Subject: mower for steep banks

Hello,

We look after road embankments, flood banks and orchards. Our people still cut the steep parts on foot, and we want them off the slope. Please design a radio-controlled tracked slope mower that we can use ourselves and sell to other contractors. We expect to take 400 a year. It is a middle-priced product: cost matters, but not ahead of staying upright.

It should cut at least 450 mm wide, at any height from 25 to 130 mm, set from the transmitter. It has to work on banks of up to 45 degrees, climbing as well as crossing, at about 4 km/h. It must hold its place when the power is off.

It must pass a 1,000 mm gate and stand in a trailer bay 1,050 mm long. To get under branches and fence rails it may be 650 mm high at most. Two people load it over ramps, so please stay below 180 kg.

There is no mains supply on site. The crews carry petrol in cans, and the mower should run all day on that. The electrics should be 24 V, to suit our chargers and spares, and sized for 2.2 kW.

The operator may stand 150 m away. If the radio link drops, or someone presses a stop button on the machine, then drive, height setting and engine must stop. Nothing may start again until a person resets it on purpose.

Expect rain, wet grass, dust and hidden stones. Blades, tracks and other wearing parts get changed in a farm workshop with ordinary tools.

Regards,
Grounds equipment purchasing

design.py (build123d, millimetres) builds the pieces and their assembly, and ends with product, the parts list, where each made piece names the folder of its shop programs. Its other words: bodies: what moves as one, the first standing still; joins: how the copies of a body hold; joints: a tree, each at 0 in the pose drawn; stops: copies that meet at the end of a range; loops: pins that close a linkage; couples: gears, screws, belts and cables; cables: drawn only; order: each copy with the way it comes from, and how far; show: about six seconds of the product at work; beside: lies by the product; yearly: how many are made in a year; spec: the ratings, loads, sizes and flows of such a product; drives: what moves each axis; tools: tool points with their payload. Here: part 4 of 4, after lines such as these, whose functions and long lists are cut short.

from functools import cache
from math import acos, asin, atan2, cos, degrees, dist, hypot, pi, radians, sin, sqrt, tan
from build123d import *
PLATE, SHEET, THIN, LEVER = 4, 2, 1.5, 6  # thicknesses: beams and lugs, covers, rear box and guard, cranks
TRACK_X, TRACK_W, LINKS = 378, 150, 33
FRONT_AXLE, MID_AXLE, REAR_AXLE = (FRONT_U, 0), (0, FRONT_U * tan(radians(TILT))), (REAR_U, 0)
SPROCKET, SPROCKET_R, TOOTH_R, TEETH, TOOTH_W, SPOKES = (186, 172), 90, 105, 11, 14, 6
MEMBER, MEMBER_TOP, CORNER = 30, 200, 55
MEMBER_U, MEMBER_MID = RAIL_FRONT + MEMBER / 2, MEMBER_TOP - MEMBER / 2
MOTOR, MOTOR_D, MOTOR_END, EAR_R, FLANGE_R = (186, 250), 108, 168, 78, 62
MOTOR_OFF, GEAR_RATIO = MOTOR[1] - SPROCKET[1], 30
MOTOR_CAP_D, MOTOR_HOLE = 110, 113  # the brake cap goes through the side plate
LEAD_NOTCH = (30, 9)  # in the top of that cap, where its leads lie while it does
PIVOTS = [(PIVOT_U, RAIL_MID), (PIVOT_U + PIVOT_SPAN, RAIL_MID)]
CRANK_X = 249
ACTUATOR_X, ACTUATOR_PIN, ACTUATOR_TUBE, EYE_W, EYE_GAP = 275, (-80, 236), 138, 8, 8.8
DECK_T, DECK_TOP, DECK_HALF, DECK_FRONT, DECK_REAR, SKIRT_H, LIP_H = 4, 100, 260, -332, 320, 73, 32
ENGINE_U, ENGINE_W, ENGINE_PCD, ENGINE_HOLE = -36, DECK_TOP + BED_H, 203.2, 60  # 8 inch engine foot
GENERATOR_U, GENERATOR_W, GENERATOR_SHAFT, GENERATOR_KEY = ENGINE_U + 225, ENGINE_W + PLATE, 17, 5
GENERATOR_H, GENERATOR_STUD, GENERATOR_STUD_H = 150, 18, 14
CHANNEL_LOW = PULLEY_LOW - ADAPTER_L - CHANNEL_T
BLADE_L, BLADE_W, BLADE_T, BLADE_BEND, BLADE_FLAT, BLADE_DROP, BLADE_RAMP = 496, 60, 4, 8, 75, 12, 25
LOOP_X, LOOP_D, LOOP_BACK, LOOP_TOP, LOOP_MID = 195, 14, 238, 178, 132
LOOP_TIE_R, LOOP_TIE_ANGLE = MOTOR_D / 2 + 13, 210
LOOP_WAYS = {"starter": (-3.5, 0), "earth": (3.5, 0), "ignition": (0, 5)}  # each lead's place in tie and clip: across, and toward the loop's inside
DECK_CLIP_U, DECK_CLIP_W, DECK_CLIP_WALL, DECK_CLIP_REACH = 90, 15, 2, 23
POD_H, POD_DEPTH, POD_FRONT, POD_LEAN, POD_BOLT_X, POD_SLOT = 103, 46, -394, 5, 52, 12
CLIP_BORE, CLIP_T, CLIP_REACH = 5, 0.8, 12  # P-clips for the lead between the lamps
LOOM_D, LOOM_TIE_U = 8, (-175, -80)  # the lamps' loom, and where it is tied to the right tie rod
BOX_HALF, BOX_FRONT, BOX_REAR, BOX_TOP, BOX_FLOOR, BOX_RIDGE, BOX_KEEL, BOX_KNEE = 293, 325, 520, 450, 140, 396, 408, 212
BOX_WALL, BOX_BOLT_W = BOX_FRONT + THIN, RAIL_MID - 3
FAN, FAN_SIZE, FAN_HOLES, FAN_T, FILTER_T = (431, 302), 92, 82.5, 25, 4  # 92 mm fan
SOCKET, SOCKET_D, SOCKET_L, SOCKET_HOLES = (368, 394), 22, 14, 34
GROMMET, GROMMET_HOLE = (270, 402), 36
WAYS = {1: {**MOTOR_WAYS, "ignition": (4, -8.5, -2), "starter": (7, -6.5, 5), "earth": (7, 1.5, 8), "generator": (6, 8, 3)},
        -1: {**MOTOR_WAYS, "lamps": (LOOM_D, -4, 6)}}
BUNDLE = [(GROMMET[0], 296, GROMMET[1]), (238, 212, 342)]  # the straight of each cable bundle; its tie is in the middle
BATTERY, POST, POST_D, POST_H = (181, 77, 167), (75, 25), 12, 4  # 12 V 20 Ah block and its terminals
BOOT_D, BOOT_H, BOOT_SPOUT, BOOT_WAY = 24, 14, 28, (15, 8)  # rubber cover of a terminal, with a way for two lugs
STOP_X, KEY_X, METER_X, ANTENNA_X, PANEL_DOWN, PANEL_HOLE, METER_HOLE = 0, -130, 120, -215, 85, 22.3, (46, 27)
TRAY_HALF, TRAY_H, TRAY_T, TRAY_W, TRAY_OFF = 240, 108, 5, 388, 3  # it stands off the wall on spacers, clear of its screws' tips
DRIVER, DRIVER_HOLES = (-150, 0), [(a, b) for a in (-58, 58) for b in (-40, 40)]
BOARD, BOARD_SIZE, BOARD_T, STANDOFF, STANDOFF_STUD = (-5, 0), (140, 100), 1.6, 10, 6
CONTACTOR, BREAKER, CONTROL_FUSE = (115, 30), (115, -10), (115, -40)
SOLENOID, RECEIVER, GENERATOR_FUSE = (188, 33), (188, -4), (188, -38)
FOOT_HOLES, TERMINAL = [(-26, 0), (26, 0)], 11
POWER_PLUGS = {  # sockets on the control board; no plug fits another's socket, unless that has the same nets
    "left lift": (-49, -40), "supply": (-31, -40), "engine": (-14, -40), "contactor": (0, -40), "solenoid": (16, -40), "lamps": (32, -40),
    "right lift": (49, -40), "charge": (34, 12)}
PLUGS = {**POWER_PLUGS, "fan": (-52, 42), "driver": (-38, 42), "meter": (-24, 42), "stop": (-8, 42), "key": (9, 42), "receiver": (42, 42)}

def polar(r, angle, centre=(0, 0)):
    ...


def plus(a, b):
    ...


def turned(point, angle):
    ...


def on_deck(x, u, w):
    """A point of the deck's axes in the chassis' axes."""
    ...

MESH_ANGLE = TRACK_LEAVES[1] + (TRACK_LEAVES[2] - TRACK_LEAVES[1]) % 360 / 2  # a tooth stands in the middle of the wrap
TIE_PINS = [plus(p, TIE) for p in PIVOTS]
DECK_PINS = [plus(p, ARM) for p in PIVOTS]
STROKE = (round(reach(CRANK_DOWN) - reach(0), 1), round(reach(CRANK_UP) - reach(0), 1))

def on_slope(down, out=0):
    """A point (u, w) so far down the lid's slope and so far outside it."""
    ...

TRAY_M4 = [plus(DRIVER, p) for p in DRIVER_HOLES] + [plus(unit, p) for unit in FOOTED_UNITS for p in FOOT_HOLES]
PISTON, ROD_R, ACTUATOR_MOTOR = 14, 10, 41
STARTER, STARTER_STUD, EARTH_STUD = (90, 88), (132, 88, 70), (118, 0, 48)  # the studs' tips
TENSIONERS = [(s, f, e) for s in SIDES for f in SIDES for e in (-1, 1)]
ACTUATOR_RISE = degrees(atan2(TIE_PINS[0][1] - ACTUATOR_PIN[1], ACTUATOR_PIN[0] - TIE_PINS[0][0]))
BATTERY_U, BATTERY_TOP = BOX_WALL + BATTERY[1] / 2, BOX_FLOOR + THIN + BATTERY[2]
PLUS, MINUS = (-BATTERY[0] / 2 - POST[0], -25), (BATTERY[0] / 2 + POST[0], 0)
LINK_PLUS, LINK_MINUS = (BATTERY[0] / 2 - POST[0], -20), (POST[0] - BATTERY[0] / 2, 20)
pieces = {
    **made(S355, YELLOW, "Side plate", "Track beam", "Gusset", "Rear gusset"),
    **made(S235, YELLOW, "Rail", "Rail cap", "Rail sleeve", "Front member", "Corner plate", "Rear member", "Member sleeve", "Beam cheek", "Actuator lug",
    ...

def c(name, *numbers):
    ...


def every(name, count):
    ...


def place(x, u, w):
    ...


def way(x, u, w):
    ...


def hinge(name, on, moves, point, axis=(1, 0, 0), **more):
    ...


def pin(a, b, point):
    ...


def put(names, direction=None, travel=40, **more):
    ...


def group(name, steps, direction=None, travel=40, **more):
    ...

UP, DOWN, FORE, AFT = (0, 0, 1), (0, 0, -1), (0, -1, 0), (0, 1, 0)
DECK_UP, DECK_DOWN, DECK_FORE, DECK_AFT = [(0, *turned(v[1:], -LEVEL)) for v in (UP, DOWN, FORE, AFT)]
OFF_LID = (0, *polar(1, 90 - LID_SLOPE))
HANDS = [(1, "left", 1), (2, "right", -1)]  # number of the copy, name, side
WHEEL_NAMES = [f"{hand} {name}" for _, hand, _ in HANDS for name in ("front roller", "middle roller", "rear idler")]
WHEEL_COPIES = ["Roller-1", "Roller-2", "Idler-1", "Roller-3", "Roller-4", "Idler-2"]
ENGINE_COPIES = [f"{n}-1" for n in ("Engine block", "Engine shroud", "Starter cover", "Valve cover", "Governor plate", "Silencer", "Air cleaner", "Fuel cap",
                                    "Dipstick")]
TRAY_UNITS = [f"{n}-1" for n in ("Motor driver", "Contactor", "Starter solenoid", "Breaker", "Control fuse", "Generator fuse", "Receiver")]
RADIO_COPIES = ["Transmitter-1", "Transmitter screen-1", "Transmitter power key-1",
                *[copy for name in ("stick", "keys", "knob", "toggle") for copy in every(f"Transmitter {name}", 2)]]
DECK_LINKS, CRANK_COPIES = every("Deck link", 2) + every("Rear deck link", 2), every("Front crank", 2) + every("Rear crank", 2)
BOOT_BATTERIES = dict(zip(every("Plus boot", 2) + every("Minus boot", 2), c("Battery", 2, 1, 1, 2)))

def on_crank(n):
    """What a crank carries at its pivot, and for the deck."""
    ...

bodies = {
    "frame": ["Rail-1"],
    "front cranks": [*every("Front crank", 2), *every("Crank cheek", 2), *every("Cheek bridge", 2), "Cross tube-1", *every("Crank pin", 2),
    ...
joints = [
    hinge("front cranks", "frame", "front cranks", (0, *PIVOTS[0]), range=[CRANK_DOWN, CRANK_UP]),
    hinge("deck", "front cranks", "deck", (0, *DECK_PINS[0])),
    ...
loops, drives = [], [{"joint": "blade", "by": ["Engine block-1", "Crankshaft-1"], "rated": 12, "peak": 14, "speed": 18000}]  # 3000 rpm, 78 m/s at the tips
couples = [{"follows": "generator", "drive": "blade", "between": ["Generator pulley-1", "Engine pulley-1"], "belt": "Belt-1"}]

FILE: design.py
# All welds are MIG
joins = [*[[link, "Deck-1", "weld"] for link in DECK_LINKS], ["Blade sleeve-1", "Blade channel-1", "weld"],
         *[[sleeve, "Rear member-1", "weld"] for sleeve in every("Member sleeve", 4)],
         *[[sleeve, tube, "weld"] for sleeve, tube in zip(every("Hood sleeve", 5), c("Hood arm", 1, 1, 2, 2) + c("Hood stub"))],
         *[[cap, rail, "weld"] for cap, rail in zip(every("Rail cap", 4), c("Rail", 1, 1, 2, 2))],
         *[[piece, lever, "weld"] for name in ("Link boss", "Crank hub") for piece, lever in zip(every(name, 4), CRANK_COPIES)],
         *[[bush, hub, "press"] for bush, hub in zip(every("Pivot bush", 4), every("Crank hub", 4))],
         *[[rod, tab, "weld"] for rod, tab in zip(every("Tension rod", 8), every("Pull tab", 8))],
         *[[rod, "Battery clamp-1", "weld"] for rod in every("Clamp rod", 2)], *[[boot, battery, "press"] for boot, battery in BOOT_BATTERIES.items()],
         *[[nut, "Deck-1", "press"] for nut in every("Guard nut", 4)], *[[nut, "Guard-1", "press"] for nut in every("Throttle nut", 2)],
         *[[nut, "Engine bed-1", "press"] for nut in every("Bed nut", 10)], ["Bed nut-11", "Generator plate-1", "press"],
         *[[tie, "Tie rod-2", "tie"] for tie in every("Loom tie", 2)], ["Motor tie-1", "Track motor-1", "tie"], ["Clip nut-1", "Deck-1", "press"],
         *[[tie, arm, "snap"] for tie, arm in zip(every("Anchor tie", 2), every("Hood arm", 2))],
         *[[piece, "Box shell-1", "weld"] for piece in ("Left box end-1", "Right box end-1", *every("Box ledge", 2), *every("Hood arm", 2), "Hood stub-1")],
         ["Box ledge-1", "Left box end-1", "weld"], ["Box ledge-2", "Right box end-1", "weld"],
         *[[louvre, "Lamp housing-1", "weld"] for louvre in every("Louvre", 2)], *[[foot, "Guard-1", "weld"] for foot in every("Guard foot", 2)],
         *[[nut, "Box shell-1", "press"] for nut in every("Box nut", 4) + every("Tray stud", 4)],
         *[[nut, seat, "crimp"] for nut, seat in zip(every("Lid nut", 7), c("Box ledge", 1, 1, 2, 2) + c("Box shell", 1, 1, 1))],
         ["Lid gasket-1", "Box shell-1", "glue"], *[[grommet, "Box shell-1", "snap"] for grommet in ("Grommet-1", "Right grommet-1")],
         ["Voltmeter-1", "Box lid-1", "snap"], *[[foam, "Transmitter-1", "clamp"] for foam in every("Packing foam", 2)]]

for n, hand, s in HANDS:
    bodies |= {
        f"{hand} sprocket": [f"{name}-{n}" for name in ("Output shaft", "Sprocket key", "Sprocket", "End washer", "End bolt")],
        f"{hand} rotor": c("Motor rotor", n),
        f"{hand} rear crank": [f"Rear crank-{n}", f"Clevis pin-{n}", f"Pin clip-{n + 2}", *on_crank(n + 2)],
        f"{hand} tie rod": [f"Tie rod-{n}", *c("Clevis", 2 * n - 1, 2 * n), *c("Tie nut", 2 * n - 1, 2 * n), *(every("Loom tie", 2) if s < 0 else [])],
        f"{hand} actuator": [f"Actuator-{n}", f"Actuator cap-{n}"],
        f"{hand} actuator rod": c("Actuator rod", n),
    }
    joints += [
        hinge(f"{hand} track", "frame", f"{hand} sprocket", (s * TRACK_X, *SPROCKET)),
        hinge(f"{hand} rotor", "frame", f"{hand} rotor", (s * MOTOR_END, *MOTOR)),
        hinge(f"{hand} rear crank", "frame", f"{hand} rear crank", (s * CRANK_X, *PIVOTS[1])),
        hinge(f"{hand} tie rod", "front cranks", f"{hand} tie rod", (s * CRANK_X, *TIE_PINS[0])),
        hinge(f"{hand} actuator", "frame", f"{hand} actuator", (s * ACTUATOR_X, *ACTUATOR_PIN)),
        {"name": f"{hand} lift", "type": "slide", "on": f"{hand} actuator", "moves": f"{hand} actuator rod", "at": place(s * ACTUATOR_X, *ACTUATOR_PIN),
         "axis": way(0, *polar(1, 180 - ACTUATOR_RISE)), "range": list(STROKE)},
    ]
    loops += [pin(f"{hand} actuator rod", "front cranks", (s * ACTUATOR_X, *TIE_PINS[0])),
              pin(f"{hand} tie rod", f"{hand} rear crank", (s * CRANK_X, *TIE_PINS[1])),
              pin("deck", f"{hand} rear crank", (s * CRANK_X, *DECK_PINS[1]))]
    couples += [{"follows": f"{hand} rotor", "drive": f"{hand} track", "ratio": GEAR_RATIO, "between": [f"Motor rotor-{n}", f"Output shaft-{n}"], "unit": True}]
    drives += [{"joint": f"{hand} track", "by": [f"Track motor-{n}", f"Motor rotor-{n}"], "rated": 66, "peak": 125, "speed": 600, "brake": True},  # 100 rpm, 3.96 km/h
               {"joint": f"{hand} lift", "by": [f"Actuator-{n}", f"Actuator rod-{n}"], "rated": 1500, "peak": 1800, "speed": 7, "brake": True}]
    joins += [[f"{a}-{n}", f"{b}-{n}", "weld"] for a, b in (
        ("Side plate", "Rail"), ("Corner plate", "Rail"), ("Track beam", "Side plate"), ("Beam cheek", "Track beam"), ("Gusset", "Side plate"),
        ("Gusset", "Track beam"), ("Rear gusset", "Side plate"), ("Rear gusset", "Track beam"), ("Cheek bridge", "Front crank"), ("Cheek bridge", "Crank cheek"),
        ("Hood arm cap", "Hood arm"), ("Box ledge", "Hood arm"))]
    joins += [[f"{a}-{n}", f"{b}-1", "weld"] for a, b in (
        ("Rail", "Front member"), ("Corner plate", "Front member"), ("Side plate", "Rear member"), ("Front crank", "Cross tube"), ("Crank cheek", "Cross tube"))]
    joins += [[lug, f"Rail-{n}", "weld"] for lug in c("Actuator lug", 2 * n - 1, 2 * n)]
    joins += [[sleeve, f"{name}-{n}", "weld"] for sleeve in c("Rail sleeve", n, n + 2) for name in ("Rail", "Side plate")]

for k, (name, copy) in enumerate(zip(WHEEL_NAMES, WHEEL_COPIES)):
    n, hand, s = HANDS[k // 3]
    bodies[name] = [copy, *c("Bearing outer ring", 2 * k + 1, 2 * k + 2), f"Circlip-{k + 1}"]
    joints.append(hinge(name, "frame", name, (s * TRACK_X, *(FRONT_AXLE, MID_AXLE, REAR_AXLE)[k % 3])))
    couples.append({"follows": name, "drive": f"{hand} track", "between": [copy, f"Sprocket-{n}"], "belt": f"Track-{n}"})
    joins += [[ring_copy, copy, "press"] for ring_copy in c("Bearing outer ring", 2 * k + 1, 2 * k + 2)] + [[f"Circlip-{k + 1}", copy, "snap"]]
joins += [[f"Tension lug-{k + 1}", f"{'Track beam' if f > 0 else 'Beam cheek'}-{k // 4 + 1}", "weld"] for k, (s, f, e) in enumerate(TENSIONERS)]

# Order of assembly
weld_frame = [put(["Front member-1"]), put(["Rail-1"], (1, 0, 0)), put(["Rail-2"], (-1, 0, 0)), put(["Side plate-1"], (1, 0, 0)),
              put(["Rear member-1"], (-1, 0, 0)), put(["Side plate-2"], (-1, 0, 0)),
              put(every("Actuator lug", 4) + every("Corner plate", 2), UP), put(every("Member sleeve", 4), AFT),
              put(c("Rail cap", 1, 3), FORE, 15), put(c("Rail cap", 2, 4), AFT, 15)]
for n, hand, s in HANDS:
    weld_frame += group(f"{hand} beam", [put(c("Track beam", n)), put(c("Beam cheek", n), DOWN), put(c("Tension lug", 4 * n - 3, 4 * n - 2), (s, 0, 0)),
                                         put(c("Tension lug", 4 * n - 1, 4 * n), DOWN)], (s, 0, 0))
    weld_frame += [put(c("Gusset", n) + c("Rear gusset", n) + c("Rail sleeve", n, n + 2), (s, 0, 0), 140)]
order = group("frame", weld_frame)

for k, (name, copy) in enumerate(zip(WHEEL_NAMES, WHEEL_COPIES)):
    s = HANDS[k // 3][2]
    bearings = [put(c("Bearing outer ring", b) + c("Bearing inner ring", b), (s, 0, 0)) for b in (2 * k + 1, 2 * k + 2)]
    order += group(name, [put([copy]), *bearings, put(c("Circlip", k + 1), (s, 0, 0)), put(c("Axle", k + 1), (s, 0, 0), 80),
                          put(c("Wheel spacer", 2 * k + 1), (-s, 0, 0)), put(c("Wheel spacer", 2 * k + 2), (s, 0, 0))], DOWN, 160)
for k, (s, f, e) in enumerate(TENSIONERS):
    steps = [*group(f"tension weldment {k + 1}", [put(c("Pull tab", k + 1)), put(c("Tension rod", k + 1), (0, -e, 0))]),
             put(c("Tension nut", 2 * k + 1), (0, -e, 0), 60)]
    order += group(f"tensioner {k + 1}", steps, (0, e, 0), 160) + [put(c("Tension nut", 2 * k + 2), (0, -e, 0), 70)]
for direction, numbers in ((1, (1, 2, 7, 8, 9, 12)), (-1, (3, 4, 5, 6, 10, 11))):
    order += [put(c("Axle bolt", *numbers), (direction, 0, 0), 30)]

for n, hand, s in HANDS:
    order += [put([f"{name}-{n}" for name in ("Gearcase", "Track motor", "Motor brake cap", "Motor rotor", "Output shaft")], (s, 0, 0), 180),
              put(c("Motor screw", *range(4 * n - 3, 4 * n + 1)), (-s, 0, 0), 25), put(c("Sprocket key", n), (0, *polar(1, MESH_ANGLE)), 10),
              *[put(c(name, n), (s, 0, 0), 60) for name in ("Sprocket", "End washer", "End bolt")]]

order += group("rear box", [
    *group("box weldment", [put(["Box shell-1"]), put(every("Box ledge", 2), OFF_LID), put(["Left box end-1"], (1, 0, 0)), put(["Right box end-1"], (-1, 0, 0)),
                            put([*every("Hood arm", 2), "Hood stub-1"], FORE, 80), put(every("Hood arm cap", 2), FORE, 15), put(every("Hood sleeve", 5), UP, 30)]),
    *[put(c("Anchor tie", n), path=[way(0, 0, -12), way(-s * 60, 0, 0), way(0, 220, 0)]) for n, _, s in HANDS],
    put(every("Tray stud", 4), FORE, 22), put(every("Box nut", 4), AFT, 15), put(c("Lid nut", 1, 2, 3, 4), OFF_LID, 20), put(c("Lid nut", 5, 6, 7), AFT, 20),
    put(["Grommet-1", "Right grommet-1"], FORE), put(every("Tray spacer", 4), AFT, 20),
    *[put([battery], path=[way(0, 0, 110), way(0, 220, 0)]) for battery in every("Battery", 2)],
    *group("battery clamp", [put(["Battery clamp-1"]), put(every("Clamp rod", 2), UP, 200)], path=[way(0, 0, 18), way(0, 32, 0), way(0, 0, 200)]),
    put(every("Clamp nut", 2), DOWN), put(list(BOOT_BATTERIES), UP, 20),
    *group("tray", [put(["Electrics tray-1"]), put(TRAY_UNITS + every("Standoff", 4), AFT), put(["Control board-1"], AFT),
                    put(every("Unit screw", len(TRAY_M4)) + every("Board screw", 4), AFT)], AFT, 220),
    put(every("Tray nut", 4), AFT, 20),
    put(["Fan-1"], (-1, 0, 0), 30), put(["Fan filter-1", "Charging socket-1"], (1, 0, 0)), put(every("Fan screw", 4) + every("Socket screw", 2), (1, 0, 0), 50),
    put(every("Wall nut", 6), path=[way(-35, 0, 0), way(0, 200, 0)]),
    put(["Fan filter-2"], (-1, 0, 0)), put(["Rain cover-1"], (-1, 0, 0)), put(every("Cover screw", 4), (-1, 0, 0), 50),
    put(c("Wall nut", 7, 8, 9, 10), path=[way(35, 0, 0), way(0, 200, 0)]), put(["Lid gasket-1"], OFF_LID)], AFT, 260)
order += [put(every("Box bolt", 4), FORE, 50)]

weld_cranks = [put(["Cross tube-1"])] + [put(c(name, n), (s, 0, 0), 60) for n, _, s in HANDS for name in ("Front crank", "Cheek bridge", "Crank cheek")]
weld_cranks += [put(c("Link boss", n) + c("Crank hub", n), (-s, 0, 0), 25) for n, _, s in HANDS]
bearings = [put(c(name, n), (s, 0, 0), 30) for n, _, s in HANDS for name in ("Pivot bush", "Pivot journal")]
order += group("front cranks", [*group("crank weldment", weld_cranks), *bearings], UP, 300)
for n, hand, s in HANDS:
    outward, inward = (s, 0, 0), (-s, 0, 0)
    weldment = group(f"{hand} rear crank weldment", [put(c("Rear crank", n)), put(c("Link boss", n + 2) + c("Crank hub", n + 2), inward, 25)])
    order += group(f"{hand} rear crank", [*weldment, put(c("Pivot bush", n + 2), outward), put(c("Pivot journal", n + 2), outward)],
                   path=[way(0, -110, 60), way(0, 0, 200)])
    order += [put(c("Pivot pin", n, n + 2), outward, 90), put(c("Pivot nut", n, n + 2), inward, 25)]
    tie = [put(c("Tie rod", n)), put(c("Tie nut", 2 * n - 1), FORE), put(c("Tie nut", 2 * n), AFT), put(c("Clevis", 2 * n - 1), FORE),
           put(c("Clevis", 2 * n), AFT)]
    order += group(f"{hand} tie rod", tie, (0, 0.3, 1), 60)
    order += [put([f"Actuator-{n}", f"Actuator cap-{n}", f"Actuator rod-{n}"], UP, 80),
              put(c("Crank pin", n) + c("Clevis pin", n, n + 2), outward, 70),
              put(c("Pin clip", n, n + 2, n + 4), UP, 15),
              put(c("Track", n), in_place="wound")]  # endless: it is levered over the wheels with the tensioners slack

order += group("deck", [
    *group("deck weldment", [put(["Deck-1"]), put(DECK_LINKS, DECK_UP)]), put([*every("Guard nut", 4), "Clip nut-1"], DECK_DOWN, 15),
    put(["Front flap-1"], DECK_FORE), put(["Clamp strip-1"], DECK_FORE), put(c("Strip bolt", 1, 2, 3, 4), DECK_FORE), put(c("Strip nut", 1, 2, 3, 4), DECK_AFT, 15),
    put(["Rear flap-1"], DECK_AFT), put(["Clamp strip-2"], DECK_AFT), put(c("Strip bolt", 5, 6, 7, 8), DECK_AFT), put(c("Strip nut", 5, 6, 7, 8), DECK_FORE, 15)],
    DOWN, 200)
order += [put(c(name, n, n + 2), (-s, 0, 0), 25) for n, _, s in HANDS for name in ("Link sleeve", "Link bolt")]
order += group("power unit", [
    put(["Engine bed-1"]), put(every("Bed nut", 6), DECK_UP, 15), put(c("Bed nut", 7, 8, 9, 10), DECK_DOWN, 15),
    put([*ENGINE_COPIES, "Crankshaft-1"], DECK_UP, 100), put(every("Engine bolt", 3), DECK_DOWN),
    *group("generator", [put(["Generator plate-1"]), put(["Bed nut-11"], DECK_FORE, 15), put(["Generator-1", "Generator rotor-1"], DECK_UP, 60),
                         put(every("Generator bolt", 4), DECK_DOWN)], DECK_UP, 60), put(every("Slide bolt", 4), DECK_UP, 20),
    put(["Crankshaft key-1", "Generator key-1"], (1, 0, 0), 10), put(["Engine pulley-1", "Generator pulley-1"], DECK_DOWN, 100),
    put(["End washer-3"], DECK_DOWN), put(["End bolt-3"], DECK_DOWN),
    put(["Belt-1"], in_place="wound")], UP, 420)  # endless: it is laid over the pulleys with the generator slid forward
order += [put(every("Bed bolt", 6), DECK_DOWN), *group("jack", [put(["Jack screw-1"]), put(["Jack nut-1"], DECK_FORE, 50)], DECK_AFT, 50),
          *group("guard", [*group("guard weldment", [put(["Guard-1"]), put(every("Guard foot", 2), DECK_DOWN)]),
                           put(every("Throttle nut", 2), (1, 0, 0), 15), put(["Throttle-1", "Throttle handle-1"], (-1, 0, 0)),
                           put(every("Throttle screw", 2), (-1, 0, 0))], DECK_UP, 400), put(every("Guard bolt", 4), DECK_UP),
          put(["Deck clip-1"], DECK_UP), put(["Clip bolt-1"], DECK_UP),
          *group("blade", [*group("adapter", [put(["Blade channel-1"]), put(["Blade sleeve-1"], DECK_UP)]), put(["Blade-1"], DECK_DOWN),
                           put(every("Blade side bolt", 2), DECK_DOWN), put(every("Blade nut", 2), DECK_UP)], DECK_DOWN, 100),
          put(["Blade bolt-1"], DECK_DOWN)]

order += [put(["Bumper-1"], FORE, 140), put(every("Bumper bolt", 2), FORE, 70),
          *[put(c("Bumper nut", n), path=[way(0, 20, 0), way(-s * 40, 0, 0), way(0, 0, 40), way(0, -150, 0)]) for n, _, s in HANDS],
          *[put([f"Lamp-{n}", f"Lamp lens-{n}"], FORE, 70) for n in (1, 2)], put(every("Lamp bolt", 2), DOWN, 45),
          *group("lamp pods", [put(["Lamp housing-1"]), put(every("Louvre", 2), FORE)], FORE, 80), put(every("Pod bolt", 2), UP, 50),
          put(every("Cable clip", 2), DOWN, 18), put(every("Pod nut", 2), DOWN, 15),
          put(["Hood-1"], UP), put(every("Hood bolt", 5), UP), put(every("Hood nut", 5), DOWN, 15),
          *group("lid", [put(["Box lid-1"]), put(["Stop button-1", "Key switch-1", "Voltmeter-1", "Antenna-1"], OFF_LID, 60),
                         put(every("Panel nut", 3), [-v for v in OFF_LID], 50)], OFF_LID, 80),
          put(c("Lid screw", 1, 2, 3, 4), OFF_LID), put(c("Lid screw", 5, 6, 7), AFT),
          put([*every("Cable tie", 2), *every("Loom tie", 2), "Motor tie-1"], in_place="tied"),
          *group("transmitter", [put(RADIO_COPIES), put(["Packing foam-1"], (1, 0, 0)), put(["Packing foam-2"], (-1, 0, 0))], FORE, 100)]

# Electrics
# Rails
#   24 V: two 12 V 20 Ah batteries in series. The 28 V 54 A generator charges them through its own 70 A fuse, on their side of the 100 A breaker;
#     every load hangs behind the breaker, so that a trip stops the machine, and the generator never runs without the batteries.
#   24 V drive, 84 A, and 160 A for seconds: through the contactor to the motor driver.
#   24 V control, 10 A: a fuse beside the breaker, then the board, the key and the stop button. The charging socket feeds back through the board's own fuse.
#   5 V, 40 mA: the board's regulator, for its microcontroller and the receiver, whose antenna stands outside the steel box.
#   Cables of 7 mm hold 16 mm2, of 6 mm 10 mm2, of 5 mm to the armatures 6 mm2. A lead from one of the board's plugs holds a core for each of its nets.
# Loads and inputs
#   Track motors, 42 A each, and their brakes: the driver's two channels and brake outputs, by two wires and a pair each.
#   Lift actuators, 2.1 A each, with their own limit switches: relays K1 and K5.   Lamps, 1.5 A: K4.   Fan and voltmeter: behind the key.
#   Starter, 40 A: the solenoid, whose coil is on K3; it and the generator return by the engine's earth cable.   Contactor coil and ignition cut: K2.
#   Stop button: drops the self-holding relay K6, and with it the other five and the contactor, so that tracks, lift and engine stop.
#     They stay off when it is released, until the key is turned to its reset.
#   Lost link: the receiver stops its pulses, and K6 drops without the board's software; its coil is fed through a detector,
#     coupled by a capacitor to one of the receiver's channels, which conducts only while pulses come.
def lead(d, colour, *corners):
    """A cable that rounds its corners (x, u, w); a fourth entry names the body from which on it is carried."""
    body, points = "frame", []
    for k, (a, b) in enumerate(zip(corners, corners[1:])):
        share = 0 if k == 0 else 1 if k == len(corners) - 2 else 0.5
        body = a[3] if len(a) > 3 else body
        points.append([body, place(*[p + (q - p) * share for p, q in zip(a[:3], b[:3])]), way(*[(q - p) / dist(a[:3], b[:3]) for p, q in zip(a[:3], b[:3])])])
    return {"d": d, "finish": f"{colour} rubber", "through": points}


def on_tray(unit, x, z, y=0, rise=0):
    """A terminal of a unit on the tray, and the corner to which its cable rises off it."""
    start = (-unit[0] - x, BOX_WALL + TRAY_OFF + TRAY_T + z, TRAY_W + unit[1] + y)
    return [start, (start[0], start[1] + rise, start[2])] if rise else [start]

def plug(name, rise):
    x, y = PLUGS[name]
    return on_tray(BOARD, x, STANDOFF + BOARD_T + (12 if name in POWER_PLUGS else 7), y, rise)


def post(terminal, beside=0):
    """A battery's terminal, and the corners that lead a cable straight out of its boot."""
    x, turn = terminal
    return [(*plus((x, BATTERY_U + POST[1]), turned((beside, along), turn)), BATTERY_TOP + POST_H + BOOT_WAY[1] / 2) for along in (0, BOOT_SPOUT / 2, 2 * BOOT_SPOUT)]


def bundle(side, name):
    """Corners that lead a cable straight through its anchor tie and its hole in the grommet, and on through the bundle's tie."""
    _, x, w = WAYS[side][name]
    straight = [(GROMMET[0], u, GROMMET[1]) for u in (BOX_FRONT + 31, BOX_FRONT + 1)]
    return [(side * (p[0] + x), p[1], p[2] + w) for p in (*straight, *BUNDLE)]


def carried(x, u, w):
    """A corner in the deck's axes, from which on the deck carries the cable."""
    return (*on_deck(x, u, w), "deck")


def on_engine(x, y, z):
    return carried(x, ENGINE_U + y, ENGINE_W + z)


def to_stud(stud, rise):
    x, y, z = stud
    return [on_engine(x + 45, y, z + rise), on_engine(x, y, z)]


def engine_lead(name, colour, to_motor_tie, rises_at, to_engine):
    """Round the left motor and through its tie, back in the slack loop, forward through the deck's clip, and from rises_at up to the engine."""
    d, (across, inside) = WAYS[1][name][0], LOOP_WAYS[name]
    x, back, clipped = LOOP_X + across, LOOP_BACK - inside, DECK_TOP + DECK_CLIP_WALL + LOOP_D / 2 + 0.1 + inside
    tied = polar(LOOP_TIE_R + inside, LOOP_TIE_ANGLE, MOTOR)
    above = lead(d, colour, *to_motor_tie, *[(x, *polar(along, LOOP_TIE_ANGLE + 90, tied)) for along in (-40, 40)],
                 (x, back, LOOP_TOP - inside), (x, back, LOOP_MID))
    below = lead(d, colour, *[carried(x, u, clipped) for u in (DECK_CLIP_U + DECK_CLIP_W / 2, DECK_CLIP_U, rises_at)], *to_engine)
    return {**above, "through": above["through"] + below["through"]}


def behind_lid(x, depth, beside):
    """With a loop that lets the lid be laid aside."""
    return [(x + beside, 424, 345), (x + beside, 440, 262), (x, 440, 262), (x, *on_slope(PANEL_DOWN, -depth - 20)), (x, *on_slope(PANEL_DOWN, -depth))]


def to_motor(side, across):
    """Down into the notch of a motor's cap."""
    return [(side * (MOTOR_END + 10), MOTOR[0] + across * f, MOTOR[1] + MOTOR_CAP_D / 2 + rise) for f, rise in ((1.5, 36), (1, -LEAD_NOTCH[1]))]


def generator_stud(side, rise=0):
    return carried(side * GENERATOR_STUD, GENERATOR_U, GENERATOR_W + GENERATOR_H + GENERATOR_STUD_H + rise)


def to_actuator(side, body):
    end = polar(ACTUATOR_MOTOR, 90 - ACTUATOR_RISE, polar(13, 180 - ACTUATOR_RISE, ACTUATOR_PIN))
    return [(side * ACTUATOR_X, *polar(45, -ACTUATOR_RISE, end), body), (side * ACTUATOR_X, *end)]


MOTOR_LEADS = [("armature plus", "red", 8), ("armature minus", "black", -8), ("brake", "black", 0)]  # with each its place in the cap's notch
LOOM_X, IN_CLIP = 4 + LOOM_D / 2 - CRANK_X, (MEMBER_U + CLIP_REACH, MEMBER_TOP - MEMBER - CLIP_BORE / 2 - CLIP_T - 0.1)
LAMP_TO_LAMP = [(170, -348, 230), (170, -322, 230), (150, -324, 164), (POD_BOLT_X + 40, *IN_CLIP), (POD_BOLT_X - 10, *IN_CLIP)]
cables = [
    lead(7, "red", *post(LINK_PLUS), (0, 486, 316), *post(LINK_MINUS)[::-1]),  # series link
    lead(7, "red", *post(PLUS), (-126, 430, 372), *on_tray(BREAKER, TERMINAL, 34)),
    lead(7, "red", *on_tray(BREAKER, -TERMINAL, 34), (-96, 424, 372), (-98, 428, 422), *on_tray(CONTACTOR, -TERMINAL, 54)),
    lead(7, "red", *on_tray(CONTACTOR, TERMINAL, 54), (-128, 446, 396), (-70, 446, 384), (-20, 400, 390), *on_tray(DRIVER, 56, 22, 12, 44)[::-1]),
    lead(7, "black", *post(MINUS, -3.7), (120, 450, 340), (94, 405, 368), *on_tray(DRIVER, 56, 22, -20)),
    lead(7, "red", *on_tray(BREAKER, -TERMINAL, 34), (-125, 402, 392), (-168, 428, 398), *on_tray(SOLENOID, -TERMINAL, 56)),
    *[lead(WAYS[1][name][0], colour, *on_tray(DRIVER, -56, 22, 9 * k - 25, 40), (258, 400, 380 + 8 * k), *bundle(1, name), *to_motor(1, across))
      for k, (name, colour, across) in enumerate(MOTOR_LEADS)],
    *[lead(WAYS[-1][name][0], colour, *on_tray(DRIVER, -56, 22, 9 * k + 7, 46), (120, 402, 408 + 6 * k), (-60, 404, 412 + 6 * k), (-250, 408, 400 + 6 * k),
           *bundle(-1, name), *to_motor(-1, across))
      for k, (name, colour, across) in enumerate(MOTOR_LEADS)],
    engine_lead("starter", "red", [*on_tray(SOLENOID, TERMINAL, 56), (-196, 424, 414), (-120, 426, 410), (0, 424, 404), (150, 426, 402), (258, 412, 407),
                                   *bundle(1, "starter"), (226, 120, 310)], 20, [on_engine(160, 52, 62), on_engine(*STARTER_STUD)]),
    engine_lead("earth", "black", [*post(MINUS, 3.7), (235, 450, 360), (270, 404, 410), *bundle(1, "earth"), (236, 110, 314)], -40, to_stud(EARTH_STUD, -8)),
    engine_lead("ignition", "black", [*plug("engine", 46), (150, 412, 385), (256, 395, 400), *bundle(1, "ignition"), (214, 112, 304)],
                0, [on_engine(150, -30, 80), on_engine(99, -24, 80)]),
    lead(6, "red", *on_tray(BREAKER, TERMINAL, 34), (-140, 402, 366), (-172, 398, 350), *on_tray(GENERATOR_FUSE, -TERMINAL, 34)),
    lead(6, "red", *on_tray(GENERATOR_FUSE, TERMINAL, 34, 0, 36), (-140, 400, 334), (-60, 398, 346), (60, 400, 362), (180, 412, 376), (272, 398, 402),
         *bundle(1, "generator"), (226, 184, 322), (170, 190, 330), (158, 304, 326), (125, 306, 222),
         carried(50, 294, 256), carried(-GENERATOR_STUD, 280, 335), generator_stud(-1, 24), generator_stud(-1)),
    lead(6, "black", generator_stud(1), generator_stud(1, 30), carried(105, 175, 330), carried(110, 135, 190), carried(140, 60, 160), *to_stud(EARTH_STUD, -22)),
    lead(5, "black", *plug("left lift", 40), (160, 392, 345), (272, 390, 392), *bundle(1, "lift"), (250, 110, 304), (256, 10, 286),
         *to_actuator(1, "left actuator")),
    lead(5, "black", *plug("right lift", 76), (-200, 444, 338), (-276, 396, 396), *bundle(-1, "lift"), (-240, 110, 305), (-246, 30, 280), (-250, -50, 335),
         (-318, -70, 332, "right actuator"), (-330, -20, 294),
         *to_actuator(-1, "right actuator")),
    lead(LOOM_D, "black", *plug("lamps", 94), (-210, 456, 350), (-264, 404, 408), *bundle(-1, "lamps"), (-222, 110, 305), (-214, 70, 236),
         (-222, 20, 244), (-226, -16, TIE_PINS[0][1], "right tie rod"), *[(LOOM_X, u, TIE_PINS[0][1]) for u in (-52, -108, -135, -215)],
         (-200, -232, 195, "frame"), (-185, -285, 185), (-192, -318, 235), (-200, -348, 235)),
    lead(CLIP_BORE, "black", *LAMP_TO_LAMP, *[(-x, u, w) for x, u, w in LAMP_TO_LAMP[::-1]]),
    lead(7, "red", *on_tray(BREAKER, -TERMINAL, 34), (-100, 424, 382), (-118, 426, 340), *on_tray(CONTROL_FUSE, TERMINAL, 34)),
    lead(4, "red", *on_tray(CONTROL_FUSE, -TERMINAL, 34, 0, 20), (-40, 392, 336), *plug("supply", 30)[::-1]),
    lead(4, "black", *on_tray(DRIVER, 56, 22, -26, 30), *plug("supply", 24)[::-1]),
    lead(3, "black", *plug("contactor", 24), (-60, 374, 400), (-82, 368, 418), *on_tray(CONTACTOR, -20, 34)),
    lead(3, "black", *plug("solenoid", 46), (-80, 400, 328), (-150, 386, 335), (-152, 360, 410), *on_tray(SOLENOID, -18, 26)),
    lead(3, "black", *plug("receiver", 18), (-75, 364, 392), (-100, 364, 390), (-150, 364, 390), (-170, 376, 384), *on_tray(RECEIVER, -TERMINAL, 24)),
    lead(3, "black", *plug("driver", 22), *on_tray(DRIVER, 56, 22, 26, 20)[::-1]),
    lead(3, "black", *plug("fan", 26), (150, 380, 432), (235, 416, 404), (280, FAN[0], 385), (280, FAN[0], FAN[1] + FAN_SIZE / 2)),
    lead(3, "black", *plug("meter", 40), *behind_lid(METER_X, 20, -50)),
    lead(4, "black", *plug("stop", 40), *behind_lid(STOP_X, 44, 45)),
    lead(4, "black", *plug("key", 40), *behind_lid(KEY_X, 44, 60)),
    lead(3, "black", *on_tray(RECEIVER, TERMINAL, 24, 0, 50), *behind_lid(ANTENNA_X, 12, 40)),
    lead(4, "black", *plug("charge", 26), (60, 380, 432), (215, 376, 424), (252, SOCKET[0] - 4, SOCKET[1] - 4),
         (BOX_HALF + THIN - SOCKET_L, SOCKET[0] - 4, SOCKET[1] - 4)),
    lead(5, "black", carried(-149, 128, 327), carried(-149, 98, 322), carried(-110, 104, 272), carried(60, 104, 272), carried(140, 104, 268),
         on_engine(130, 76, 128), on_engine(126, 42, 126)),  # throttle
]

product = {
    "name": "Radio-controlled tracked slope mower",
    "yearly": 400,
    "pieces": pieces,
    "bodies": bodies,
    "joins": joins,
    "joints": joints,
    "loops": loops,
    "couples": couples,
    "drives": drives,
    # The actuators' limit switches stop each rod just short of these ends
    "stops": [{"joint": f"{hand} lift", "at": end, "between": [f"Actuator rod-{n}", f"{stop}-{n}"]}
              for n, hand, _ in HANDS for end, stop in zip(STROKE, ("Actuator", "Actuator cap"))],
    "tools": [{"on": "Blade-1", "at": place(*on_deck(0, ENGINE_U, CHANNEL_LOW - BLADE_T - BLADE_DROP)), "payload_kg": 0}],
    "cables": cables,
    "beside": every("Packing foam", 2) + RADIO_COPIES,
    "order": order,
    "show": [{"move": {"left lift": STROKE[0] + 0.5, "throttle": 20, "blade": 720}, "seconds": 2},
             {"move": {"left track": 360, "right track": 360, "blade": 2160}, "seconds": 2, "steady": True},
             {"move": {"left track": 540, "right track": 180, "blade": 2880}, "seconds": 1, "steady": True},
             {"move": {"left lift": STROKE[1] - 0.5, "blade": 3600}, "seconds": 2}],
    "spec": {"grams": 160000, "volts": 24, "watts": 2200},
}
